**Hand-over after the visit: 1U power strip, eight C19 outlets**

The customer runs storage racks. Each server has a cord with a C20 plug and draws little, so eight can share one 16 A feed. They want a plain 19-inch power strip with a fixed cord: no switch, fuse, lamp or meter. The building's 16 A breaker protects it.

**Volume and price:** 10,000 a year. Factory cost at most 25 euros, cord and plug included.

**Fits**
- Rack: 482.6 mm over the ears, M6 hole columns 465.1 apart, outer holes 31.75 apart, 450 between posts. One unit is 44.45 high, and other equipment sits above and below.
- The body stays within the 450, so the post screws can be reached, and stands at most 50 mm ahead of the posts, so that plugs and cords still fit behind the door.
- Outlets face the aisle; on some racks they face up or down.
- Outlets: IEC 60320 C19. Core 28 x 20 for a shroud of 29 x 21; blades 6 x 2, line and neutral 13 apart, earth 8 off their row.
- Supply: IEC 60309 socket, 16 A, 2P+E, 6 h, up to 2.5 m from the strip.

**Use**
- 16 A in all at up to 250 V, continuously, in air up to 35 °C, without a fan.
- Plugs are pushed home with up to 150 N and knocked sideways with 100 N. A plug must resist 10 N and come out below 60 N.
- The cord gets pulled with 100 N.
- At most 1.2 kg with cord and plug; one person holds it while driving screws.
- Any loose mounting parts go on by hand and stay on against 25 N. A failed strip is swapped from the aisle with a screwdriver and never opened.

**Safety:** IP20, flame-retardant insulation, at least 3 mm through air and over surfaces between poles and to touchable metal, and at most 0.1 ohm from the plug's earth pin to any such metal that a fault in the wiring could make live.

# The design

**What the brief asks of the structure**

1. **Load cases.** The worst push is 150 N on an outlet at one end, where a single mounting bracket takes nearly all of it. The worst knock is 100 N on a plug, ahead of the outlet's face, which twists the strip. The cord's 100 N must never reach a terminal. Electrically, any piece of a pole may carry the full 16 A.

**Eight outlets in one rack unit**

2. **The outlets lie lengthwise.** Turned crosswise, an outlet's body of 38.1 mm would have to pass between ledges that stand 35.2 apart. Lengthwise it is 29.6 wide. At a pitch of 48.5 the row is 388 long. Caps of 13.5 and 18.5 and a space of 15 for a blank make 435, inside the 450.

3. **An aluminium extrusion carries everything.** A folded steel channel, 1 mm thick, weighs 138 x 1.0 x 427.4 mm x 7.85 g/cm³ = 460 g, before any ledges or screw seats. The 6063 extrusion weighs 207 mm² x 427.4 x 2.7 = 239 g with both. Steel would take the strip from about 1.1 kg to about 1.3 kg. The walls are 1.3, thinning to 1.0 at the grooves. A push of 150 N at mid-span bends the extrusion at only about 10 MPa, so load doesn't set the wall.

4. **The section is 44.0 square.** With bracket pockets on all four sides of each cap, the outlets can face out, up or down. A section of 44.4 would leave a gap of only 0.05 to the unit's limit, and the polyamide caps alone swell by 0.11.

5. **Eight small frames make the front.** One moulding 388 long needs a large tool and press, and one bad seat scraps it all. The cost aim favours a small frame tool used 80,000 times a year. Each frame's rails slide under the profile's lips. Its legs run in troughs, so that the walls can't spread.

6. **The row must be free to grow.** Polyamide takes up moisture; I estimate 1 mm over the row, with warmth. The blank stands 0.6 off each neighbour, and four low crush ribs stop the rattle. Eight frames that are each 0.05 long use up 0.4 of the 1.2, so the moulder must centre that length.

**Getting 16 A to 24 contacts**

7. **Three copper buses replace a harness.** Links between outlets would need 7 x 3 x 2 = 42 crimps. Buses need three push-on terminals for the feed and one for the bond to the profile. One stamped bus serves all three poles, with the line bus turned round. Its section of 6.3 x 0.8 carries 16/5.04 = 3.2 A/mm². Each end is a standard tab.

8. **Contacts are phosphor bronze and spot welded to the buses.** No mains or earth joint relies on solder. Two 0.6 leaves stand 0.5 apart, and a 2 mm blade spreads each by 0.75. A rigid heel would give 16 N a leaf and a free one 8 N; I take 10 N. Six leaves x 10 N x friction 0.3 = 18 N to pull a plug. The leaf tips lie 6.6 behind the face.

9. **A fin separates earth and neutral.** The edge of the earth contact's joint is only 1.7 from the neutral bus's bent foot. A fin on the outlet's back, 4 high, forces the path round it: 2.7 + 0.9 + 0.15 = 3.7 mm through air. Each outlet's rear cover adds walls between the buses and backs the contacts.

**Holding plugs, cord and rack**

10. **Push path.** Core, groove floor, outer wall, flange, frame, ledge. The frame bends at about 7 MPa. A pull goes through four latches to the frame and under the lips.

11. **Cord.** The H05VV-F 3G1.5 cord is 3 m long. A bar with a rib presses its sheath against two ribs on the cord cap, from 8.4 to 6 mm, with 1.5 of travel left. The cores behind have slack, the earth core most.

12. **Brackets are 2.5 mm steel and supplied loose.** Two prongs push by hand between crush ribs in blind plastic pockets. The brackets touch no wiring, so they need no bond. With the outlets facing out, a push of 150 N puts 75 N on each prong. Acting 5.4 mm from the web, that is 75 x 5.4 / 6.25 mm³ = 65 MPa, against a yield of 235. Steel of 1.5 would bear that, but not the same push with the outlets facing up or down, at about 270 MPa, nor a knock at the outlet's face, at about 410.

**Making 10,000 a year**

- Profile: extruded, sawn, reamed for the earth stud, and anodised with the earth point masked. It needs even walls and open screw ports.
- Frame, blank, outlet, rear cover, caps, clamp: injection moulded in flame-retardant PA6-GF30, with 0.5° draft. The outlet needs two slides for its latches and the cord cap one for its saddle; the others need none.
- Contact and bus: stamped and bent, welded into combs, then tinned.
- Bracket: stamped, tumbled, zinc plated, with reliefs beside its bend.
- Bought: cord and plug, push-on terminals, ring lug, M4 stud and nut, toothed washers, 2.9 x 13 tapping screws.

**Assembly, from the inside out**

1. Weld eight contacts to each bus, and tin each comb.
2. Snap the outlets into their frames, and line up eight.
3. Nest the three combs in a jig and push them in together; line and neutral can't pass each other.
4. Thread the cord through its cap, fit the terminals, and snap on the rear covers.
5. Add the blank and cord cap, and screw down the clamp.
6. Press the stud into the profile, and slide in the row.
7. Bolt the earth lug to the stud through the open front beyond the last frame.
8. Fit the end cap and four cap screws, then the plug. Test every outlet, and pack the brackets with the strip.

**Check against the brief**

- Eight C19 outlets, 16 A: met by layout. The bus carries 3.2 A/mm², and 4.3 across the terminal's detent hole. If one outlet takes it all, the contact's neck carries 16 / (3.2 x 0.6) = 8.3 over a length of 1 mm; its warmth is to be tested.
- Warmth at 35 °C: to be tested. An estimated 1.5 W in the body over 0.077 m² at 10 W/m²K gives 2 K. The cord loses 0.0175 x 6 / 1.5 x 16² = 18 W, about 23 K over the air, and must not lie coiled. Spare cord will be bundled all the same, so the test must include that at 16 A before release; if a core passes 70 °C, the cord must be the heat-resistant H05V2V2-F 3G1.5, which bears 90 °C and is about as thick and heavy. One of 2.5 mm² would add nearly 0.2 kg and break the mass limit.
- Rack: met; 482.6 over the ears, slots on 465.1 and 31.75.
- Unit height: met, 44.0 in 44.45, which leaves 0.45 for swelling and scatter. At the row's estimated rate the polyamide caps grow by 44.0 x 1 / 388 = 0.11, so they keep 0.34; the extrusion has the whole 0.45 for its scatter.
- Within 450 and 50 mm: met, 435 and 44.0.
- Outlets out, up or down: met. The cord leaves through the end, so the body must stand ahead of the posts; between them the cord would have only 7.5 mm to turn in.
- Supply socket at 2.5 m: met, with the 3 m cord.
- Mass: to be weighed, about 1.1 kg estimated: profile 240 g, cord and plug 450, mouldings 240, other metal 150.
- Push of 150 N, outlets facing out: met by calculation in profile, frame and prongs; the caps' pockets are to be tested.
- Push of 150 N, outlets facing up or down: met by calculation in the prongs; the caps' pockets are to be tested. It acts 14.5 ahead of the prongs, so it puts 150 x 14.5 / 23.3 = 93 N flat on each and 75 N edgewise if one bracket takes it all. At mid-depth that is 93 x 5.4 / 6.25 + 75 x 5.4 / 15 = 107 MPa.
- Knock of 100 N: not shown in the prongs; the caps' pockets are to be tested. At the outlet's face it twists a bracket with 100 x 36.5 = 3,650 N mm. If one bracket takes it all, its prongs see 157 N each. At mid-depth that is 157 x 5.4 / 6.25 + 50 x 5.4 / 15 = 154 MPa. On a plug, 22 ahead of the face, it would reach the yield of 235. The sum must be redone with the plug's real reach before release, and the prongs made stronger if they fall short.
- Plug force, 10 to 60 N: to be tested, 18 N estimated.
- Cord pull, 100 N: to be tested.
- Brackets fitted by hand, 25 N: to be tested, 40 N estimated.
- Swap with a screwdriver: met, four rack screws.
- 3 mm insulation: 3.7 through air at the fin, and no less over surfaces; to be tested throughout.
- Earth, 0.1 ohm: to be tested. Cord and bus give 0.036; the bond lead and joints add to it.
- IP20 and flame-retardant insulation: the mouldings are V0 grade; finger access is to be tested.
- 25 euros: not costed. The repeated outlet module, the common bus, the few crimps and the screw ports in the extrusion serve it.

design.py (build123d, millimetres) builds the pieces and their assembly, and ends with product, the parts list, where each made piece names the folder of its shop programs.

FILE: design.py
"""19-inch 1U power strip: eight C19 outlets in an aluminium channel, 250 V 16 A, on a fixed cord."""
from build123d import *


DRAFT, SHUT_OFF = 0.5, 3  # degrees, on all mouldings; where one half of a mould shuts on the other
INSIDE_R = 0.75  # half a wall, in the hidden corners of outlet and rear cover
PLAY = 0.1
FIT, CATCH_GAP = 0.15, 0.25  # a side between mouldings; behind a catch
CRUSH_R, CRUSH, CRUSH_LEAD = 0.7, 0.1, 1.2  # V-shaped crush ribs: centre to crest, how far a crest is flattened, lead-in
EDGE = 0.3  # broken edges of the front
ON_BASE = (Align.CENTER, Align.CENTER, Align.MIN)

# Along the strip, from the cord end: cap, blank, eight frames, cap
SIDE = 44  # leaves 0.45 to the unit's limit, for swelling and scatter
OUTLETS, PITCH = 8, 48.5
CORD_CAP_L, BLANK_L, END_CAP_L = 13.5, 15, 18.5
LENGTH = CORD_CAP_L + BLANK_L + OUTLETS * PITCH + END_CAP_L
CAP_T = 3.8  # the plate of a cap
PROFILE_L = LENGTH - 2 * CAP_T

# Profile
CORNER_R, DIE_R = 0.8, 0.4
WALL = 1.3
MOUTH = 39  # between the lips
FLUTE_PITCH, FLUTE_R, FLUTE_DEPTH = 14.8, 1.2, 0.3
TROUGH_W, TROUGH_DEPTH = 1.8, 1.7  # in the ledge that carries the frames
GATE_ROOM, GATE_ROOM_H = 0.3, 2.4  # a groove under each lip clears the gates' vestiges on the rails
PORT_X, PORT_D, PORT_SLIT, PORT_REACH = 19.2, 2.3, 1.2, 2.2  # screw ports

# Frames, blank and the caps' covers
FACE_W = 38.6
FACE_T, RAIL_W, RAIL_T = 3.8, 41, 2.3  # the front's thickness, and its rails under the lips
HOOK_W, HOOK_H = 1.4, 1.5  # legs of frames and blank in the troughs, which tie the profile's walls together
SEAM, BLANK_GAP = 0.4, 0.6  # the frames butt; the blank stands off its neighbours, so that the row has room to scatter and swell
BLANK_RIB_H = 0.5  # its crush ribs are low, and give way before the caps do

# Outlet, IEC 60320 C19: a core of 28 x 20 for a shroud of 29 x 21; blades 6 x 2, 13 apart, earth 8 off
CORE_W, CORE_L, CORE_R = 20, 28, 4.5
POLE_X, POLE_Y = 4, 6.5
SLOT_W, SLOT_L, EARTH_SLOT_L = 2.4, 6.4, 7.4
SLOT_LENGTHS = (SLOT_L, SLOT_L, EARTH_SLOT_L)  # line, neutral, earth
GROOVE_W, GROOVE_L, GROOVE_R = 27, 35.5, 5.5
GROOVE_DEPTH, ROOT_R = 20, 0.4
FLANGE_W, FLANGE_L, FLANGE_R, FLANGE_GAP = 33, 41.5, 1.2, 0.25
FLANGE_T, SKIN, ROOF, BACK = 2, 1.3, 2.5, 21.5  # flange, outer wall, face of the core, whole depth
BODY_W, BODY_L, BODY_R = GROOVE_W + 2 * SKIN, GROOVE_L + 2 * SKIN, GROOVE_R + SKIN
POCKET_W, POCKET_ROOM, POCKET_R = 7.1, 1, 0.25  # a pocket centres its contact's heel, and stops the leaves before they yield
FIN_T, FIN_H, FIN_L = 0.9, 4, 26  # on the back, between the earth contact and the neutral bus
GATE_AT, GATE_POST_D = (-1, 13.6), 3  # the gate's post ends the fin, over the core's thick end wall
HOLLOW_AT, HOLLOW = (-4.6, 9.2), (7.2, 6.2, 2)  # coring beside the earth pocket
LATCH_Y, LATCH_W, LATCH_ROOT, LATCH_SLIT = 7.5, 5, 17, 1.2
BARB, BARB_L, COVER_CATCH = 0.7, 2.8, 18.5
POLES = {"line": (POLE_X, POLE_Y, 180), "neutral": (POLE_X, -POLE_Y, 0), "earth": (-POLE_X, 0, 0)}  # x, y, and the turn of contact and bus

# Contact: two leaves, each spread 0.75 by the blade and pressing with 10 N, so that a plug holds with 18 N.
# Their tips lie 6.6 behind the face, for reinforced insulation, and gape 3.4 behind a slot of 2.4
LEAF_T, LEAF_W, LEAF_R = 0.6, 6.4, 1.2
HEEL, THROAT, TIP = 7.1, 0.9, 3.9  # between the leaves' middle planes, at their corners
THROAT_Z, TIP_Z = 12.5, 15.3
TAIL_W, TAIL_L, NECK_W, NECK_L = 6, 5.5, 3.2, 1  # the tail takes the weld, clear of the spring, and bears on the outlet's back
TAIL_END, HEEL_DEPTH = LEAF_W / 2 + NECK_L + TAIL_L, BACK + LEAF_T
LEAF_LINE = [(side * x / 2, z) for side in (-1, 1) for x, z in [(HEEL, LEAF_T / 2), (THROAT, THROAT_Z), (TIP, TIP_Z)][::side]]

# Bus: a strip on edge with a foot under each contact and a toe under its tail; its ends are IEC 61210 tabs, 6.3 x 0.8
BUS_W, BUS_T, BUS_R, BUS_DROP, BUS_OFFSET = 6.3, 0.8, 0.8, 5, 3
FOOT_W, FOOT_REACH, TOE_W = 5, BUS_OFFSET + TAIL_W / 2, 4.4
LEAD_OUT, TAB_L, TAB_CHAMFER, DETENT_D, DETENT_IN = 11.5, 8, 1, 1.6, 4.5
BUS_L = (OUTLETS - 1) * PITCH + 2 * LEAD_OUT
FOOT_LINE = [(0, -BUS_DROP), (0, -BUS_T / 2), (FOOT_REACH, -BUS_T / 2)]

# Rear cover
COVER_W, COVER_L, COVER_T, COVER_FLOOR = 29.2, 48, 1.4, 34.9
LOOP_X, LOOP_W, LOOP_BAR, LOOP_ROOM = 15.4, 11, 2.5, 14
FORK_W, FORK_H, FORK_SILL, FORK_LEAD = 5.4, 7.5, 1.2, 1  # a fork holds each bus upright at its foot

# Caps
KEY_AT, KEY_FROM, KEY_W = 14.5, 8.5, 2.8  # L-shaped slots for the brackets
KEY_DEPTH, KEY_WALL = 9.4, 1.2  # each is a blind pocket, walled off from the wiring
EYE_AT, EYE_D, CORD_EYE_X = 16, 2.6, 10.5  # a round eye at the corner of each, and two beside the cord
EYE_DEPTH = 2.5
SCREW_D, SCREW_L, HEAD_D, HEAD_H, CLEAR_D, NOTCH_D = 2.9, 13, 5.5, 2.4, 3.2, 6.4
CAP_CORING = 23
CORD_D, CORD_Y, CORD_HOLE, BELL = 8.4, 7, 9.6, 1.8  # the cord leaves toward the front; H05VV-F 3G1.5 is 7.4 to 9.4 across

# Cord anchorage: the clamp's rib presses the sheath between two ribs of a saddle on the cord cap
GRIP, TAKE_UP, BITE, RIB_T = 6, 1.5, 1.5, 2  # between the ribs on this cord; how much further the screws can close them; a rib's height and width
CLAMP_L, CLAMP_W, CLAMP_T = 21.6, 7, 3.5
CLAMP_IN, CLAMP_SCREW_X, PILOT_D = 10.5, 7.8, 2.5  # the screws lie past the brackets' pockets, where a driver reaches them
SADDLE_H, SHELF_T, WINDOW_W = 11, 2.5, 12.8
CLAMP_Y = CORD_Y - GRIP / 2 - BITE
SADDLE_Y = CLAMP_Y + TAKE_UP

# Rack bracket, IEC 60297 19 inch 1U: 482.6 overall, M6 holes 465.1 and 31.75 apart. Its prongs end in plastic, so it needs no earth; packed loose
RACK_W, RACK_HOLES, EAR_W, EAR_HOLES, EAR_SLOT = 482.6, 465.1, 43.6, 31.75, (10, 6.6)
EAR_T, EAR_R, EAR_CORNER, WEB_GAP, RELIEF_L = 2.5, 1.5, 4, 0.9, 6.5
PRONG_W, PRONG_L, PRONG_ROOT, PRONG_CHAMFER = 6, 9, 0.5, 1.2
EAR_L, EAR_HOLE_Y = (RACK_W - LENGTH) / 2, (RACK_HOLES - LENGTH) / 2
WEB_W = 2 * (KEY_FROM + FIT + PRONG_W)
WEB_Y, PRONG_Z = WEB_GAP + EAR_T / 2, SIDE / 2 - KEY_AT
EAR_LINE = [(EAR_L, EAR_T / 2), (WEB_Y, EAR_T / 2), (WEB_Y, PRONG_Z), (-PRONG_L, PRONG_Z)]
BRACKET_OFF = 80

# Bought parts of the wiring
STUD_AT, STUD_D, STUD_L, NUT_AF, NUT_H = (0, 206), 4, 8, 7, 3.2
RING_HOLE, WASHER_D, WASHER_T = 4.3, 8, 0.8
LUG_D, LUG_T, LUG_NECK, LUG_BARREL, LUG_BARREL_L, LUG_SLEEVE_D, LUG_SLEEVE_L = 8.5, 0.8, 7.8, 4, 4.8, 4.9, 10.5
CLIP_T, CLIP_W, CLIP_L, CRIMP_D, CRIMP_L, SLEEVE_T, SLEEVE_L = 3.1, 7.6, 9, 3.4, 6, 0.6, 20.5
CLIP_GRIP, WIRE_D, CONDUCTOR_D = 0.05, 3, 1.6

# Plug, IEC 60309 16 A 2P+E 6 h: pins 5 and earth 7 on a circle of 17.5, in a shroud of 43.5
SHROUD_D, SHROUD_BORE, SHROUD_L, PIN_CIRCLE, PIN_D, EARTH_PIN_D = 43.5, 37.9, 37, 17.5, 5, 7
PLUG_D, PLUG_L, GLAND_D, GLAND_L, PIN_ROOT = 52, 122, 32, 22, 15


def front(depth):
    """The plane that lies this deep behind a piece's front face."""
    return Plane.XY.offset(-depth)


def row():
    return GridLocations(0, PITCH, 1, OUTLETS)


def pole_places():
    return [Pos(x, y) * Rot(0, 0, turn) for x, y, turn in POLES.values()]


def bus_places():
    return [place * Pos(-BUS_OFFSET, 0) for place in pole_places()]


def both_sides(x):
    return PolarLocations(x, 2)


def bent_section(line, thickness, radius):
    """The section of a strip that is bent along a middle line, with this inside radius."""
    with BuildSketch() as section:
        with BuildLine():
            FilletPolyline(*line, radius=radius + thickness / 2)
        trace(line_width=thickness)
    return section.sketch


def profile_section():
    with BuildSketch() as section:
        RectangleRounded(SIDE, SIDE, CORNER_R)
        Rectangle(SIDE - 2 * WALL, SIDE - 2 * WALL, mode=Mode.SUBTRACT)
        with Locations((0, SIDE / 2)):
            Rectangle(MOUTH, 4 * WALL, mode=Mode.SUBTRACT)
        with Locations((SIDE / 2 - WALL, SIDE / 2 - FACE_T - PLAY)):
            Rectangle(TROUGH_W + WALL, TROUGH_DEPTH + WALL, align=Align.MAX)
            Rectangle(TROUGH_W, TROUGH_DEPTH, align=Align.MAX, mode=Mode.SUBTRACT)
        mirror(about=Plane.YZ)
        with both_sides(PORT_X):
            Rectangle(2 * PORT_REACH, PORT_D + 2 * WALL)
        fillet([v for v in section.vertices() if abs(v.X) < SIDE / 2 - WALL + PLAY], DIE_R)
        with Locations((0, SIDE / 2 - WALL - GATE_ROOM_H / 2)):
            RectangleRounded(SIDE - 2 * (WALL - GATE_ROOM), GATE_ROOM_H, DIE_R, mode=Mode.SUBTRACT)
        with both_sides(PORT_X):
            Circle(PORT_D / 2, mode=Mode.SUBTRACT)
            Rectangle(2 * PORT_REACH, PORT_SLIT, align=(Align.MAX, Align.CENTER), mode=Mode.SUBTRACT)
        with GridLocations(SIDE + 2 * (FLUTE_R - FLUTE_DEPTH), FLUTE_PITCH, 2, 3):
            Circle(FLUTE_R, mode=Mode.SUBTRACT)
    return section.sketch


def make_profile():
    with BuildPart() as profile:
        with BuildSketch(Plane.XZ):
            add(profile_section())
        extrude(amount=PROFILE_L / 2, both=True)
        with Locations((*STUD_AT, -SIDE / 2)):  # for the earth stud
            Hole(STUD_D / 2, depth=2 * WALL)
    return profile.part


def face_plate(length):
    """A length of the front, with the rails that run under the profile's lips."""
    with BuildPart() as plate:
        with BuildSketch(front(FACE_T - RAIL_T)):
            Rectangle(FACE_W, length)
        extrude(amount=FACE_T - RAIL_T - SEAM, taper=DRAFT)
        extrude(plate.faces().sort_by(Axis.Z)[-1], amount=SEAM, taper=45)
        with BuildSketch(front(FACE_T - RAIL_T)) as rails:
            Rectangle(RAIL_W, length)
            chamfer(rails.vertices(), SEAM)  # leads into the profile
        extrude(amount=-RAIL_T - HOOK_H, taper=DRAFT)
        with BuildSketch(front(FACE_T + HOOK_H)):
            Rectangle(RAIL_W - 2 * HOOK_W, 2 * length)
        extrude(amount=HOOK_H, taper=DRAFT, mode=Mode.SUBTRACT)
    return plate.part


def make_blank():
    with BuildPart() as blank:
        add(face_plate(BLANK_L - 2 * BLANK_GAP))
        with BuildSketch(front(FACE_T - RAIL_T)), GridLocations(FACE_W - RIB_T, 0, 2, 1):  # crush ribs keep the row tight
            with PolarLocations(BLANK_L / 2 + CRUSH - CRUSH_R, 2, start_angle=90):
                RegularPolygon(CRUSH_R, 3)
        extrude(amount=-BLANK_RIB_H)
        with BuildSketch(front(FACE_T)):  # cored from behind
            RectangleRounded(FACE_W - 2 * RIB_T, BLANK_L - 2 * RIB_T, 1)
        extrude(amount=FACE_T - RIB_T, taper=DRAFT, mode=Mode.SUBTRACT)
    return blank.part


def make_frame():
    with BuildPart() as frame:
        add(face_plate(PITCH))
        with BuildSketch(front(FLANGE_T)):  # rebate for the flange
            RectangleRounded(FLANGE_W + 2 * FLANGE_GAP, FLANGE_L + 2 * FLANGE_GAP, FLANGE_R + FLANGE_GAP)
        extrude(amount=FLANGE_T, taper=-DRAFT, mode=Mode.SUBTRACT)
        with BuildSketch(front(FLANGE_T)):  # window, notched to let the rear cover's barbs pass
            RectangleRounded(BODY_W + 2 * FIT, BODY_L + 2 * FIT, BODY_R + FIT)
            Rectangle(BODY_W + 2 * (BARB + FIT), LATCH_W + 1)
        extrude(amount=-FACE_T, mode=Mode.SUBTRACT)
    return frame.part


def groove():
    """The room for the plug's shroud."""
    with BuildPart() as room:
        with BuildSketch():
            RectangleRounded(GROOVE_W, GROOVE_L, GROOVE_R)
            RectangleRounded(CORE_W, CORE_L, CORE_R, mode=Mode.SUBTRACT)
        extrude(amount=-GROOVE_DEPTH, taper=DRAFT)
        fillet(room.edges().group_by(Axis.Z)[0], ROOT_R)
    return room.part


def pockets():
    """The rooms for the contacts, and the coring between them, open at the back"""
    with BuildPart() as rooms:
        with BuildSketch(front(BACK)):
            for (x, y, _), length in zip(POLES.values(), SLOT_LENGTHS):
                with Locations((x, y)):
                    Rectangle(POCKET_W, length + POCKET_ROOM)
        extrude(amount=BACK - ROOF, taper=DRAFT)
        fillet(rooms.edges().group_by(Axis.Z)[-1].filter_by(Axis.Y), INSIDE_R)
        fillet(rooms.edges().sort_by(SortBy.LENGTH)[-4 * len(POLES):], POCKET_R)  # the upright corners
    with BuildPart() as coring:
        with BuildSketch(front(BACK)):
            with Locations(HOLLOW_AT):
                RectangleRounded(*HOLLOW)
            mirror(about=Plane.XZ)
            with Locations((POLE_X, 0)):
                RectangleRounded(SLOT_L, SLOT_W, 1)
        extrude(amount=BACK - ROOF, taper=DRAFT)
        fillet(coring.edges().group_by(Axis.Z)[-1], INSIDE_R)
    return rooms.part + coring.part


def barbs(y, depth):
    """A barb on each long side of the outlet, its catch this deep behind the face."""
    root, tip = (BODY_W - SKIN) / 2, BODY_W / 2 + BARB
    with BuildPart() as pair:
        with BuildSketch(Plane.XZ.offset(-y)):
            Polygon((root, -depth), (root, -depth - BARB_L), (tip - 1, -depth - BARB_L), (tip, -depth - 0.5), (tip, -depth), align=None)
            mirror(about=Plane.YZ)
        extrude(amount=LATCH_W / 2, both=True)
    return pair.part


def make_outlet():
    with BuildPart() as outlet:
        with BuildSketch(front(FLANGE_T)):
            RectangleRounded(FLANGE_W, FLANGE_L, FLANGE_R)
        extrude(amount=FLANGE_T, taper=DRAFT)
        with BuildSketch(front(FLANGE_T)):
            RectangleRounded(BODY_W, BODY_L, BODY_R)
        extrude(amount=FLANGE_T - BACK, taper=DRAFT)
        add(groove(), mode=Mode.SUBTRACT)
        add(pockets(), mode=Mode.SUBTRACT)
        for (x, y, _), length in zip(POLES.values(), SLOT_LENGTHS):  # slots for the blades
            with BuildSketch(), Locations((x, y)):
                Rectangle(SLOT_W, length)
            extrude(amount=-ROOF, mode=Mode.SUBTRACT)
        chamfer(outlet.edges().group_by(Axis.Z)[-1], EDGE)
        with BuildSketch(front(BACK)):
            with Locations((POCKET_W / 2 - POLE_X, 0)):
                Rectangle(FIN_T, FIN_L, align=(Align.MIN, Align.CENTER))
            with Locations(GATE_AT):
                Circle(GATE_POST_D / 2)
        extrude(amount=-FIN_H, taper=DRAFT)
        for side in (-1, 1):  # four latches are cut free in the outer wall
            with BuildSketch(Plane.YZ.offset(side * (GROOVE_W / 2 - 1))), GridLocations(2 * LATCH_Y, 0, 2, 1):
                with Locations((0, -FLANGE_T)):
                    Rectangle(LATCH_W + 2 * LATCH_SLIT, LATCH_ROOT - FLANGE_T, align=(Align.CENTER, Align.MAX))
                with Locations((0, -FACE_T - CATCH_GAP)):
                    Rectangle(LATCH_W, LATCH_ROOT, align=(Align.CENTER, Align.MAX), mode=Mode.SUBTRACT)
            extrude(amount=side * 2 * SKIN, mode=Mode.SUBTRACT)
            add(barbs(side * LATCH_Y, FACE_T + CATCH_GAP))
        add(barbs(0, COVER_CATCH))
    return outlet.part


def make_contact():
    with BuildPart() as contact:
        with BuildSketch(Plane.XZ):
            add(bent_section(LEAF_LINE, LEAF_T, LEAF_R))
        extrude(amount=LEAF_W / 2, both=True)
        with BuildSketch(), Locations((0, -TAIL_END)):
            Rectangle(TAIL_W, TAIL_L, align=(Align.CENTER, Align.MIN))
            Rectangle(NECK_W, TAIL_L + NECK_L, align=(Align.CENTER, Align.MIN))
        extrude(amount=LEAF_T)
    return contact.part


def make_bus():
    with BuildPart() as bus:
        with BuildSketch(Plane.YZ) as strip, Locations((0, -BUS_DROP - BUS_W / 2)):
            Rectangle(BUS_L, BUS_W)
            chamfer(strip.vertices(), TAB_CHAMFER)
            with both_sides(BUS_L / 2 - DETENT_IN):
                Circle(DETENT_D / 2, mode=Mode.SUBTRACT)
        extrude(amount=BUS_T / 2, both=True)
        with BuildSketch(*[Plane.XZ.offset(place.position.Y) for place in row()]):
            add(bent_section(FOOT_LINE, BUS_T, BUS_R))
        extrude(amount=FOOT_W / 2, both=True)
        with BuildSketch(), Locations((FOOT_REACH, 0)), row():
            Rectangle(TOE_W, TAIL_END, align=Align.MAX)
        extrude(amount=-BUS_T)
    return bus.part


def loops():
    """The rear cover's two loops, which snap over the outlet's barbs, on a strip of its floor."""
    with BuildPart() as pair:
        with BuildSketch(front(COVER_FLOOR)):
            Rectangle(2 * LOOP_X + COVER_T, LOOP_W)
        extrude(amount=-COVER_T)
        with BuildSketch(front(COVER_FLOOR)), both_sides(LOOP_X):
            Rectangle(COVER_T, LOOP_W)
        extrude(amount=COVER_FLOOR - COVER_CATCH + LOOP_BAR, taper=DRAFT)
        fillet(pair.edges().filter_by(Axis.Y).filter_by_position(Axis.X, -LOOP_X, LOOP_X).group_by(Axis.Z)[0], INSIDE_R)
    return pair.part


def loop_windows():
    """They widen right through the rear cover's floor, so that its mould needs no slide."""
    with BuildPart() as windows:
        with BuildSketch(front(COVER_CATCH - CATCH_GAP)), both_sides(LOOP_X):
            Rectangle(COVER_T, LATCH_W + 2 * CATCH_GAP)
        extrude(amount=COVER_CATCH - CATCH_GAP - COVER_FLOOR - COVER_T, taper=-SHUT_OFF)
    return windows.part


def make_rear_cover():
    floor, slot = front(COVER_FLOOR), BUS_T / 2 + PLAY
    with BuildPart() as cover:
        with BuildSketch(floor):
            Rectangle(COVER_W, COVER_L)
        extrude(amount=-COVER_T)
        with BuildSketch(floor), both_sides((COVER_W - COVER_T) / 2):  # side walls, which stand on the outlet's back
            Rectangle(COVER_T, COVER_L)
        extrude(amount=COVER_FLOOR - BACK, taper=DRAFT)
        with BuildSketch(floor), both_sides(POLE_X):  # barriers between the buses, which also back the contacts
            Rectangle(COVER_T, COVER_L)
        extrude(amount=COVER_FLOOR - HEEL_DEPTH - BUS_T, taper=DRAFT)
        with BuildSketch(floor), Locations(*bus_places()):  # forks
            Rectangle(FORK_W, COVER_T)
        extrude(amount=FORK_H, taper=DRAFT)
        fillet(cover.edges().filter_by(Edge.is_interior).group_by(Axis.Z)[0], INSIDE_R)  # the roots of all these
        fillet(cover.edges().filter_by(Axis.Y).group_by(Axis.Z)[0], COVER_T - PLAY)
        with BuildSketch(*[Plane(floor.origin + place.position, x_dir=(1, 0, 0), z_dir=(0, -1, 0)) for place in bus_places()]):
            Polygon((0, FORK_SILL), (slot, FORK_SILL), (slot + PLAY / 2, FORK_H - FORK_LEAD), (slot + FORK_LEAD, FORK_H), (0, FORK_H), align=None)
            mirror(about=Plane.YZ)
        extrude(amount=COVER_T, both=True, mode=Mode.SUBTRACT)
        with BuildSketch(floor), both_sides(COVER_W / 2):  # room for the loops
            Rectangle(4 * COVER_T, LOOP_ROOM)
        extrude(amount=COVER_FLOOR - BACK, taper=-DRAFT, mode=Mode.SUBTRACT)
        add(loops())
        add(loop_windows(), mode=Mode.SUBTRACT)
    return cover.part


def key_slots(wall=0):
    """The four L-shaped slots for the brackets, or the outline of a wall round them."""
    outer, inner, apart = 2 * (KEY_AT + wall) + KEY_W, 2 * (KEY_AT - wall) - KEY_W, 2 * (KEY_FROM - wall)
    with BuildSketch() as slots:
        Rectangle(outer, outer)
        Rectangle(inner, inner, mode=Mode.SUBTRACT)
        Rectangle(SIDE, apart, mode=Mode.SUBTRACT)
        Rectangle(apart, SIDE, mode=Mode.SUBTRACT)
    return slots.sketch

def cap_openings():
    """Bracket pockets, eyes and screw seats; z = 0 is the profile's end."""
    outside = Plane.XY.offset(CAP_T)
    with BuildPart() as openings:
        with BuildSketch(outside):
            add(key_slots())
        extrude(amount=-KEY_DEPTH, taper=DRAFT)
        with BuildSketch(outside.offset(-CRUSH_LEAD)) as ribs:  # two crush ribs grip each prong; a bracket holds with 40 N or more
            with PolarLocations(KEY_AT, 4), GridLocations(0, WEB_W - PRONG_W, 1, 2), both_sides(EAR_T / 2 - CRUSH + CRUSH_R):
                RegularPolygon(CRUSH_R, 3, rotation=180)
        extrude(amount=-KEY_DEPTH, mode=Mode.SUBTRACT)
        extrude(ribs.sketch, amount=CRUSH_LEAD, taper=8, mode=Mode.SUBTRACT)
        with BuildSketch(outside), GridLocations(2 * EYE_AT, 2 * EYE_AT, 2, 2):
            Circle(EYE_D / 2)
        extrude(amount=-EYE_DEPTH)
        with BuildSketch(outside), both_sides(PORT_X):
            Circle(CLEAR_D / 2)
        extrude(amount=-CAP_T)
        with BuildSketch(outside), both_sides(PORT_X + NOTCH_D / 2):
            SlotOverall(2 * NOTCH_D, NOTCH_D)
        extrude(amount=-HEAD_H)
    return openings.part


def cap(length):
    """A square plate with a short cover that runs into the profile; y is toward the front."""
    with BuildPart() as body:
        with BuildSketch():
            RectangleRounded(SIDE, SIDE, CORNER_R)
        extrude(amount=CAP_T, taper=DRAFT)
        chamfer(body.edges().group_by(Axis.Z)[-1], EDGE)
        with BuildSketch(), Locations((0, SIDE / 2 - FACE_T)):
            Rectangle(FACE_W, FACE_T, align=(Align.CENTER, Align.MIN))
            Rectangle(RAIL_W, RAIL_T, align=(Align.CENTER, Align.MIN))
            Rectangle(FACE_W - 2 * RIB_T, FACE_T - SHELF_T, align=(Align.CENTER, Align.MIN), mode=Mode.SUBTRACT)
        extrude(amount=CAP_T - length, taper=DRAFT)
        with BuildSketch():  # walls of the pockets
            add(key_slots(KEY_WALL))
        extrude(amount=CAP_T - KEY_DEPTH - KEY_WALL, taper=DRAFT)
    return body.part


def make_end_cap():
    with BuildPart() as end:
        add(cap(END_CAP_L))  # its outer face is like the cord cap's
        with BuildSketch():  # cored from inside
            RectangleRounded(CAP_CORING, CAP_CORING, 2)
        extrude(amount=CAP_T - SHELF_T, taper=DRAFT, mode=Mode.SUBTRACT)
        add(cap_openings(), mode=Mode.SUBTRACT)
    return end.part


def cord_hole():
    with BuildPart() as hole:
        with BuildSketch(Plane.XZ):
            with BuildLine():
                Polyline((CORD_HOLE / 2, CAP_T - BELL), (CORD_HOLE / 2, -BELL), (0, -BELL), (0, CAP_T), (CORD_HOLE / 2 + BELL, CAP_T))
                RadiusArc((CORD_HOLE / 2 + BELL, CAP_T), (CORD_HOLE / 2, CAP_T - BELL), -BELL)
            make_face()
        revolve(axis=Axis.Z)
    return hole.part


def across_cord(inside):
    """The face of the cord cap's saddle, this far behind the plate; z runs into the saddle."""
    return Plane((0, SADDLE_Y, -inside), x_dir=(1, 0, 0), z_dir=(0, 1, 0))


def pilot_holes():
    with BuildPart() as holes:
        with BuildSketch(across_cord(CLAMP_IN)), both_sides(CLAMP_SCREW_X):
            Circle(PILOT_D / 2)
        extrude(amount=SADDLE_H, taper=DRAFT)
    return holes.part


def make_cord_cap():
    window_l = CLAMP_IN - CLAMP_W / 2
    with BuildPart() as end:
        add(cap(CORD_CAP_L))
        with BuildSketch(), Locations((0, SADDLE_Y)):  # saddle
            Rectangle(CLAMP_L, SADDLE_H, align=(Align.CENTER, Align.MIN))
        extrude(amount=-CLAMP_IN - CLAMP_W / 2, taper=DRAFT)
        with BuildSketch(across_cord(window_l / 2)):  # hollowed to two ribs under a shelf
            Rectangle(WINDOW_W, window_l)
        with BuildSketch(across_cord(CLAMP_IN)):
            Rectangle(CORD_HOLE, CLAMP_W - 2 * RIB_T)
        extrude(amount=SADDLE_H - SHELF_T, taper=DRAFT, mode=Mode.SUBTRACT)
        with BuildSketch(front(CLAMP_IN)), Locations((0, CORD_Y + GRIP / 2 - CORD_HOLE)):  # the cord's seat in the ribs
            SlotOverall(2 * CORD_HOLE, CORD_HOLE - 2 * PLAY, rotation=90)
        extrude(amount=CLAMP_W, both=True, mode=Mode.SUBTRACT)
        add(pilot_holes(), mode=Mode.SUBTRACT)
        with Locations((0, CORD_Y)):
            add(cord_hole(), mode=Mode.SUBTRACT)
        with Locations((0, 0, CAP_T)), both_sides(CORD_EYE_X):
            Hole(EYE_D / 2, depth=EYE_DEPTH)
        add(cap_openings(), mode=Mode.SUBTRACT)
    return end.part


def make_cord_clamp():
    with BuildPart() as clamp:
        with BuildSketch():
            RectangleRounded(CLAMP_L, CLAMP_W, RIB_T)
        extrude(amount=-CLAMP_T, taper=DRAFT)
        with BuildSketch():
            Rectangle(CORD_D, RIB_T)
        extrude(amount=BITE, taper=10)
        fillet(clamp.edges().group_by(Axis.Z)[-1], 0.5)
        with both_sides(CLAMP_SCREW_X):
            Hole(CLEAR_D / 2)
    return clamp.part


def make_rack_bracket():
    with BuildPart() as bracket:
        with BuildSketch() as ear:
            Rectangle(EAR_W, EAR_L, align=(Align.CENTER, Align.MIN))
            fillet(ear.vertices().group_by(Axis.Y)[-1], EAR_CORNER)
            Rectangle(WEB_W, 2 * RELIEF_L, mode=Mode.SUBTRACT)
            with both_sides((WEB_W + EAR_T) / 2):
                SlotOverall(2 * RELIEF_L, EAR_T, rotation=90, mode=Mode.SUBTRACT)
            fillet(ear.vertices().group_by(Axis.Y)[0], EAR_R)
        extrude(amount=EAR_T)
        with BuildSketch(Plane.YZ):
            add(bent_section(EAR_LINE, EAR_T, EAR_R))
        extrude(amount=WEB_W / 2, both=True)
        with Locations((0, 0, PRONG_Z - EAR_T / 2 - EAR_R - PRONG_ROOT)):  # leaves the two prongs
            Box(WEB_W - 2 * PRONG_W, 2 * PRONG_L, SIDE, align=ON_BASE, mode=Mode.SUBTRACT)
        chamfer(bracket.edges().filter_by(Axis.Z).group_by(Axis.Y)[0], PRONG_CHAMFER)
        with BuildSketch(), Locations((0, EAR_HOLE_Y)), GridLocations(EAR_HOLES / 2, 0, 3, 1):
            SlotOverall(*EAR_SLOT, rotation=90)
        extrude(amount=EAR_T, mode=Mode.SUBTRACT)
    return bracket.part


def make_screw():
    with BuildPart() as screw:
        Cylinder(HEAD_D / 2, HEAD_H, align=ON_BASE)
        fillet(screw.edges().group_by(Axis.Z)[-1], 1)
        Cylinder(SCREW_D / 2, SCREW_L, align=(Align.CENTER, Align.CENTER, Align.MAX))
        chamfer(screw.edges().group_by(Axis.Z)[0], 1)
        with BuildSketch(Plane.XY.offset(HEAD_H)):  # cross recess
            Rectangle(3, 0.7)
            Rectangle(0.7, 3)
        extrude(amount=-1.5, mode=Mode.SUBTRACT)
    return screw.part


def make_earth_stud():
    with BuildPart() as stud:
        Cylinder(STUD_D / 2, STUD_L, align=ON_BASE)
        chamfer(stud.edges().group_by(Axis.Z)[-1], 0.4)
    return stud.part


def make_toothed_washer():
    with BuildPart() as washer:
        with BuildSketch():
            Circle(WASHER_D / 2)
            Circle(RING_HOLE / 2, mode=Mode.SUBTRACT)
            with PolarLocations(WASHER_D / 2, 8):
                Rectangle(2, 1.2, mode=Mode.SUBTRACT)
        extrude(amount=WASHER_T)
    return washer.part


def make_earth_nut():
    with BuildPart() as nut:
        with BuildSketch():
            RegularPolygon(NUT_AF / 2, 6, major_radius=False)
            Circle(STUD_D / 2, mode=Mode.SUBTRACT)
        extrude(amount=NUT_H)
    return nut.part


def make_earth_lug():
    with BuildPart() as lug:
        with BuildSketch():
            Circle(LUG_D / 2)
            Rectangle(LUG_NECK - 0.2, 0.85 * LUG_BARREL, align=(Align.MIN, Align.CENTER))
            Circle(RING_HOLE / 2, mode=Mode.SUBTRACT)
        extrude(amount=LUG_T)
        with BuildSketch(Plane.YZ.offset(LUG_NECK - LUG_T)), Locations((0, LUG_BARREL / 2)):
            Circle(LUG_BARREL / 2)
            Circle(LUG_BARREL / 2 - LUG_T, mode=Mode.SUBTRACT)
        extrude(amount=LUG_BARREL_L)
    return lug.part


def make_lug_sleeve():
    with BuildPart() as sleeve:
        with BuildSketch(Plane.YZ.offset(LUG_NECK)), Locations((0, LUG_BARREL / 2)):
            Circle(LUG_SLEEVE_D / 2)
            Circle(LUG_BARREL / 2 + 0.03, mode=Mode.SUBTRACT)
        extrude(amount=LUG_SLEEVE_L)
        fillet(sleeve.edges().filter_by(GeomType.CIRCLE).group_by(Axis.X)[-1].sort_by(SortBy.RADIUS)[-1], 0.2)
    return sleeve.part


def make_receptacle():
    """Its mouth is at y = 0, and the wire leaves toward -y."""
    with BuildPart() as clip:
        with BuildSketch(Plane.XZ):
            RectangleRounded(CLIP_T, CLIP_W, 0.6)
        extrude(amount=CLIP_L)
        with BuildSketch(Plane.XZ):  # its rolled edges spring onto the tab
            Rectangle(BUS_T - CLIP_GRIP, BUS_W)
        extrude(amount=TAB_L, mode=Mode.SUBTRACT)
        with BuildSketch(Plane.XZ.offset(CLIP_L)):
            Circle(CRIMP_D / 2)
            Circle(CONDUCTOR_D / 2, mode=Mode.SUBTRACT)
        extrude(amount=CRIMP_L)
    return clip.part


def make_receptacle_sleeve():
    with BuildPart() as sleeve:
        with BuildSketch(Plane.XZ):
            RectangleRounded(CLIP_T + 2 * SLEEVE_T, CLIP_W + 2 * SLEEVE_T, 1.2)
        extrude(amount=CLIP_L + SLEEVE_T)
        with BuildSketch(Plane.XZ):
            Circle(CRIMP_D / 2 + 0.4)
        extrude(amount=SLEEVE_L)
        with BuildSketch(Plane.XZ):
            RectangleRounded(CLIP_T, CLIP_W, 0.6)
        extrude(amount=CLIP_L, mode=Mode.SUBTRACT)
        with BuildSketch(Plane.XZ.offset(CLIP_L)):
            Circle(CRIMP_D / 2)
        extrude(amount=SLEEVE_L, mode=Mode.SUBTRACT)
    return sleeve.part


def pin_places():
    """Earth first, beside the key."""
    return PolarLocations(PIN_CIRCLE / 2, 3, start_angle=180).locations


def make_plug():
    grip_end = PLUG_L - GLAND_L
    with BuildPart() as plug:
        with BuildSketch(Plane.XZ):
            Polygon((0, SHROUD_L), (SHROUD_BORE / 2, SHROUD_L), (SHROUD_BORE / 2, 0), (SHROUD_D / 2, 0), (SHROUD_D / 2, SHROUD_L),
                    (PLUG_D / 2, SHROUD_L), (PLUG_D / 2, 2 * SHROUD_L), (GLAND_D / 2 + 2, grip_end), (GLAND_D / 2, grip_end),
                    (GLAND_D / 2 - 2, PLUG_L), (CORD_D / 2, PLUG_L), (CORD_D / 2, SHROUD_L + PIN_ROOT), (0, SHROUD_L + PIN_ROOT), align=None)
        revolve(axis=Axis.Z)
        with BuildSketch(), Locations((-SHROUD_D / 2, 0)):  # key
            Circle(2.5)
        extrude(amount=SHROUD_L)
        with Locations((0, 0, SHROUD_L / 2)):
            Cylinder(SHROUD_BORE / 2, SHROUD_L, mode=Mode.SUBTRACT)
        for place, d in zip(pin_places(), (EARTH_PIN_D, PIN_D, PIN_D)):
            with Locations(place):
                Hole(d / 2, depth=SHROUD_L + PIN_ROOT)
    return plug.part


def make_plug_pin(d=PIN_D, setback=1):
    with BuildPart() as pin:
        with BuildSketch(Plane.XY.offset(setback)):
            Circle(d / 2)
        extrude(amount=SHROUD_L + PIN_ROOT - setback)
        chamfer(pin.edges().group_by(Axis.Z)[0], 1)
    return pin.part


def make_plug_earth_pin():
    return make_plug_pin(EARTH_PIN_D, 0)


if __name__ == "__main__":
    BLANK_Y = -LENGTH / 2 + CORD_CAP_L + BLANK_L / 2
    ROW_Y = BLANK_Y + (BLANK_L + OUTLETS * PITCH) / 2
    BUS_Z = SIDE - HEEL_DEPTH - BUS_DROP - BUS_W / 2
    faces = [Pos(0, ROW_Y, SIDE) * place for place in row()]
    buses = [Pos(0, ROW_Y, SIDE - HEEL_DEPTH) * place for place in bus_places()]
    tabs = [Pos(bus.position.X, bus.position.Y - BUS_L / 2 + TAB_L, BUS_Z) for bus in buses]
    tabs.append(Pos(buses[2].position.X, ROW_Y + BUS_L / 2 - TAB_L, BUS_Z) * Rot(0, 0, 180))  # for the earth bond
    near, far = [Rot(0, 0, turn) * Pos(0, -PROFILE_L / 2, SIDE / 2) * Rot(90, 0, 0) for turn in (0, 180)]
    clamp_at = Pos(0, -PROFILE_L / 2 + CLAMP_IN, SIDE / 2 + CLAMP_Y)
    lug_at = Pos(*STUD_AT, WALL + WASHER_T) * Rot(0, 0, -90)
    plug_at = Pos(180, -285, PLUG_D / 2) * Rot(0, -90, 0) * Rot(0, 0, 90)
    frame, outlet, contact, bus, cover = make_frame(), make_outlet(), make_contact(), make_bus(), make_rear_cover()
    screw, washer, receptacle, sleeve = make_screw(), make_toothed_washer(), make_receptacle(), make_receptacle_sleeve()
    bracket, pin = make_rack_bracket(), make_plug_pin()
    assembly = Compound(children=[
        Pos(0, 0, SIDE / 2) * make_profile(),  # Profile-1
        *[face * frame for face in faces],  # Frame
        *[face * outlet for face in faces],  # Outlet
        *[face * Pos(0, 0, -HEEL_DEPTH) * place * contact for place in pole_places() for face in faces],  # Contact
        *[place * bus for place in buses],  # Bus
        *[face * cover for face in faces],  # Rear cover
        Pos(0, BLANK_Y, SIDE) * make_blank(),  # Blank-1
        far * make_end_cap(),  # End cap-1
        near * make_cord_cap(),  # Cord cap-1
        *[end * Pos(x, 0, CAP_T - HEAD_H) * screw for end in (near, far) for x in (-PORT_X, PORT_X)],  # Cap screw
        clamp_at * make_cord_clamp(),  # Cord clamp-1
        *[clamp_at * Pos(x, 0, -CLAMP_T) * Rot(180, 0, 0) * screw for x in (-CLAMP_SCREW_X, CLAMP_SCREW_X)],  # Clamp screw
        *[tab * receptacle for tab in tabs],  # Push-on terminal
        *[tab * sleeve for tab in tabs],  # Terminal sleeve
        Pos(*STUD_AT) * make_earth_stud(),  # Earth stud-1
        *[lug_at * Pos(0, 0, z) * washer for z in (-WASHER_T, LUG_T)],  # Toothed washer
        lug_at * make_earth_lug(),  # Earth lug-1
        lug_at * make_lug_sleeve(),  # Lug sleeve-1
        lug_at * Pos(0, 0, LUG_T + WASHER_T) * make_earth_nut(),  # Earth nut-1
        plug_at * make_plug(),  # Plug-1
        plug_at * pin_places()[0] * make_plug_earth_pin(),  # Plug earth pin-1
        *[plug_at * place * pin for place in pin_places()[1:]],  # Plug pin
        *[Rot(0, 0, turn) * Pos(0, LENGTH / 2 + BRACKET_OFF) * bracket for turn in (180, 0)],  # Rack bracket
    ])

    def copies(name, count, first=1):
        return [f"{name}-{n}" for n in range(first, first + count)]

    def along(place, point, way):
        """A point and a heading of a cable, given in the coordinates of the piece at this place."""
        start, ahead = (place * Pos(point)).position, (place * Pos(point) * Pos(way)).position
        return ["strip", list(start), list(ahead - start)]

    def wire(colour, start, cap_at, slack, end):
        """A core that runs from its start to its end in a loop of slack behind this cap."""
        points = [Vector(start[-1][1]), *[(cap_at * Pos(point)).position for point in slack], Vector(end[0][1])]
        loop = [["strip", list(here), list((ahead - behind).normalized())] for behind, here, ahead in zip(points, points[1:], points[2:])]
        return {"d": WIRE_D, "finish": colour, "through": [*start, *loop, *end]}

    SHEATH_END = CLAMP_IN + CORD_D
    BLACK = "#46465a plastic"
    PLUG = "mains plug IEC 60309 16 A 230 V 2P+E with 3 m cord H05VV-F 3G1.5"
    PUSH_ON = "insulated crimp push-on terminal 6.3 x 0.8, 1.5-2.5 mm2, 20 A"
    LUG = "crimp ring terminal M4, blue, 1.5-2.5 mm2"
    UP, DOWN, NEAR, FAR, LEFT = [0, 0, 1], [0, 0, -1], [0, -1, 0], [0, 1, 0], [-1, 0, 0]
    GREEN_YELLOW = "#9acd32 plastic"
    cores = [  # colour, place in the cord, and slack; the earth is the last to pull tight
        ("brown plastic", (2, 1.2), [(11, 5, -26), (15, -2, -15), (7, -10, -17)]),
        ("blue plastic", (0, -2.3), [(-6, 1, -26), (-14, -3, -19), (-7, -6, -11)]),
        (GREEN_YELLOW, (-2, 1.2), [(-10, 7, -28), (-18.8, 5, -21), (-14, 4, -4), (-4, -10, -6)])]
    bond_slack = [(2, -8, -8), (-10, -9, -9), (-18, -13.2, -19), (-13, -17.2, -35)]
    in_terminal, in_lug = (SLEEVE_L, CLIP_L + CRIMP_L), (LUG_NECK + LUG_SLEEVE_L, LUG_NECK - LUG_T + LUG_BARREL_L)  # the sleeve's end, the crimp's
    combs = [copies("Contact", OUTLETS, 1 + k * OUTLETS) for k in range(3)]
    product = {
        "name": "19-inch 1U power strip, 8 x C19",
        "yearly": 10000,
        "pieces": {
            "Profile": {"folder": "profile", "material": "aluminium 6063-T6", "finish": "anodised aluminium"},
            "Frame": {"folder": "frame", "material": "PA6-GF30 V0", "finish": BLACK},
            "Blank": {"folder": "blank", "material": "PA6-GF30 V0", "finish": BLACK},
            "Outlet": {"folder": "outlet", "material": "PA6-GF30 V0", "finish": BLACK},
            "Rear cover": {"folder": "rear_cover", "material": "PA6-GF30 V0", "finish": BLACK},
            "End cap": {"folder": "end_cap", "material": "PA6-GF30 V0", "finish": BLACK},
            "Cord cap": {"folder": "cord_cap", "material": "PA6-GF30 V0", "finish": BLACK},
            "Cord clamp": {"folder": "cord_clamp", "material": "PA6-GF30 V0", "finish": BLACK},
            "Contact": {"folder": "contact", "material": "phosphor bronze", "finish": "tin"},
            "Bus": {"folder": "bus", "material": "copper", "finish": "tin"},
            "Rack bracket": {"folder": "rack_bracket", "material": "mild steel S235", "finish": "zinc steel"},
            "Cap screw": {"bought": "TAPPING 2.9x13"},
            "Clamp screw": {"bought": "TAPPING 2.9x13"},
            "Earth stud": {"bought": "STUD M4x8"},
            "Earth nut": {"bought": "ISO4032 M4"},
            "Toothed washer": {"bought": "toothed lock washer DIN 6797 A M4", "material": "spring steel", "finish": "zinc steel", "grams": 0.2},
            "Earth lug": {"bought": LUG, "material": "copper, tinned", "finish": "tin", "grams": 0.74},
            "Lug sleeve": {"bought": LUG, "material": "pvc", "finish": "blue plastic", "grams": 0.09},
            "Push-on terminal": {"bought": PUSH_ON, "material": "brass, tinned", "finish": "tin", "grams": 0.8},
            "Terminal sleeve": {"bought": PUSH_ON, "material": "pa6", "finish": "blue plastic", "grams": 0.2},
            "Plug": {"bought": PLUG, "material": "pa6", "finish": "#1f55b0 plastic", "grams": 420},  # with its cord
            "Plug earth pin": {"bought": PLUG, "material": "brass", "finish": "brass", "grams": 16},
            "Plug pin": {"bought": PLUG, "material": "brass", "finish": "brass", "grams": 8},
        },
        "bodies": {"strip": ["Profile-1"], "near bracket": ["Rack bracket-1"], "far bracket": ["Rack bracket-2"]},
        "joins": [
            *[[f"Outlet-{n}", f"Frame-{n}", "snap"] for n in range(1, OUTLETS + 1)],
            *[[f"Rear cover-{n}", f"Outlet-{n}", "snap"] for n in range(1, OUTLETS + 1)],
            # Each tail is spot welded to its toe between tungsten electrodes, and the comb is then tinned as one
            *[[name, f"Bus-{k}", "weld"] for k, comb in enumerate(combs, 1) for name in comb],
            # A push-on terminal grips by its sprung edges, and its dimple clicks into the tab's hole
            *[[f"Push-on terminal-{n}", f"Bus-{min(n, 3)}", "press"] for n in range(1, 5)],
            ["Earth stud-1", "Profile-1", "press"],  # self-clinching: its ribbed head sinks flush into the floor
        ],
        # A bracket lies loose until its prongs are pushed between the crush ribs of two pockets, on any of a cap's
        # four sides. One slide, into the rear pockets
        "joints": [{"name": name, "type": "slide", "on": "strip", "moves": name, "at": [0, -way[1] * LENGTH / 2, PRONG_Z], "axis": way,
                    "range": [0, BRACKET_OFF], "comes_out": True, "holds_by": grip}
                   for name, way, grip in (("near bracket", FAR, ["Rack bracket-1", "Cord cap-1"]), ("far bracket", NEAR, ["Rack bracket-2", "End cap-1"]))],
        "stops": [{"joint": "near bracket", "at": BRACKET_OFF, "between": ["Rack bracket-1", "Cord cap-1"]},
                  {"joint": "far bracket", "at": BRACKET_OFF, "between": ["Rack bracket-2", "End cap-1"]}],
        "cables": [
            {"d": CORD_D, "finish": "black plastic", "through": [
                along(plug_at, (0, 0, SHROUD_L + PIN_ROOT), UP), along(plug_at, (0, 0, PLUG_L), UP),
                along(near, (0, CORD_Y, 20), DOWN), along(near, (0, CORD_Y, -SHEATH_END), DOWN)]},
            *[wire(colour, [along(near, (x, CORD_Y + y, -SHEATH_END), DOWN)], near, slack, [along(tab, (0, -out, 0), FAR) for out in in_terminal])
              for (colour, (x, y), slack), tab in zip(cores, tabs)],
            # The bond from the earth bus to the profile's stud
            wire(GREEN_YELLOW, [along(tabs[3], (0, -out, 0), NEAR) for out in in_terminal[::-1]], far, bond_slack,
                 [along(lug_at, (out, 0, LUG_BARREL / 2), LEFT) for out in in_lug]),
        ],
        "order": [
            *[{"group": pole, "steps": [{"put": [f"Bus-{k}"]}, {"put": comb, "from": UP, "travel": 20}]} for k, (pole, comb) in enumerate(zip(POLES, combs), 1)],
            *[{"group": f"module {n}", "steps": [{"put": [f"Frame-{n}"]}, {"put": [f"Outlet-{n}"], "from": UP, "travel": 25}]} for n in range(1, OUTLETS + 1)],
            {"group": "row", "steps": [
                {"put": ["@module 1"]},
                *[{"put": [f"@module {n}"], "from": FAR, "travel": 10} for n in range(2, OUTLETS + 1)],
                {"put": [f"@{pole}" for pole in POLES], "from": DOWN, "travel": 25},  # nested in one jig: line and neutral can't pass each other
                *[{"put": [f"Push-on terminal-{n}", f"Terminal sleeve-{n}"], "from": NEAR, "travel": 10} for n in (1, 2, 3)],
                {"put": ["Push-on terminal-4", "Terminal sleeve-4"], "from": FAR, "travel": 10},
                *[{"put": [name], "from": DOWN, "travel": 20} for name in copies("Rear cover", OUTLETS)],
                # The cap is slid up the cord and clamped before the row goes into the profile
                {"put": ["Blank-1"], "from": UP, "travel": 10},
                {"put": ["Cord cap-1"], "from": NEAR, "travel": 20},
                {"put": ["Cord clamp-1"], "from": DOWN, "travel": 20},
                {"put": copies("Clamp screw", 2), "from": DOWN, "travel": 20}]},
            {"put": ["Profile-1"]},
            {"put": ["Earth stud-1"], "from": DOWN, "travel": 10},
            {"put": ["@row"], "from": NEAR, "travel": LENGTH},
            # The stud stands in the open, past the last frame; the lug goes on pointing outward, and is swung under the row
            {"put": ["Toothed washer-1"], "from": UP, "travel": 50},
            {"put": ["Earth lug-1", "Lug sleeve-1"], "turn": {"at": [*STUD_AT, 0], "axis": UP, "angle": 180}, "from": UP, "travel": 50},
            {"put": ["Toothed washer-2"], "from": UP, "travel": 50},
            {"put": ["Earth nut-1"], "from": UP, "travel": 50},
            {"put": ["End cap-1"], "from": FAR, "travel": 20},
            {"put": copies("Cap screw", 2), "from": NEAR, "travel": 20},
            {"put": copies("Cap screw", 2, 3), "from": FAR, "travel": 20},
            {"put": ["Plug-1", "Plug earth pin-1", *copies("Plug pin", 2)], "from": UP, "travel": 60},
            {"put": copies("Rack bracket", 2), "from": UP, "travel": 10},
        ],
        "show": [{"move": {"near bracket": BRACKET_OFF, "far bracket": BRACKET_OFF}, "seconds": 3}, {"move": {"near bracket": 0, "far bracket": 0}, "seconds": 3}],

        "spec": {
            # The watts are passed on, and about 1.5 stay in the body; the supply's 16 A breaker is the only fuse
            "volts": 230, "watts": 3680, "ip": 20,
            # The two brackets form the rack face once they are plugged in
            "mates": [["Outlet-1", "C19"], ["Plug-1", "IEC 60309 16"], ["Rack bracket-1", "rack 19 1U"]],
            "amps": {"Bus-1": 16, "Bus-2": 16, "Contact-1": 16},
            "live": {name: 230 for name in ["Bus-1", "Bus-2", *combs[0], *combs[1]]},
            "loads": [  # a plug pushed home, pulled out and knocked aside, on the core; its blades on the contacts' backing; a pull on the cord
                *[{"on": f"Outlet-{n}", "newtons": newtons, "way": way, "at": list(faces[n - 1].position)} for n, newtons, way in ((4, 150, DOWN), (5, 60, UP), (6, 100, LEFT))],
                {"on": "Rear cover-3", "newtons": 50, "way": DOWN}, {"on": "Cord clamp-1", "newtons": 100, "way": NEAR}],
            "grams": 1100,
            "swap": {"pull": UP, "grip": "Profile-1", "tools": True},  # the four M6 screws that are undone stay with the rack
        },
    }
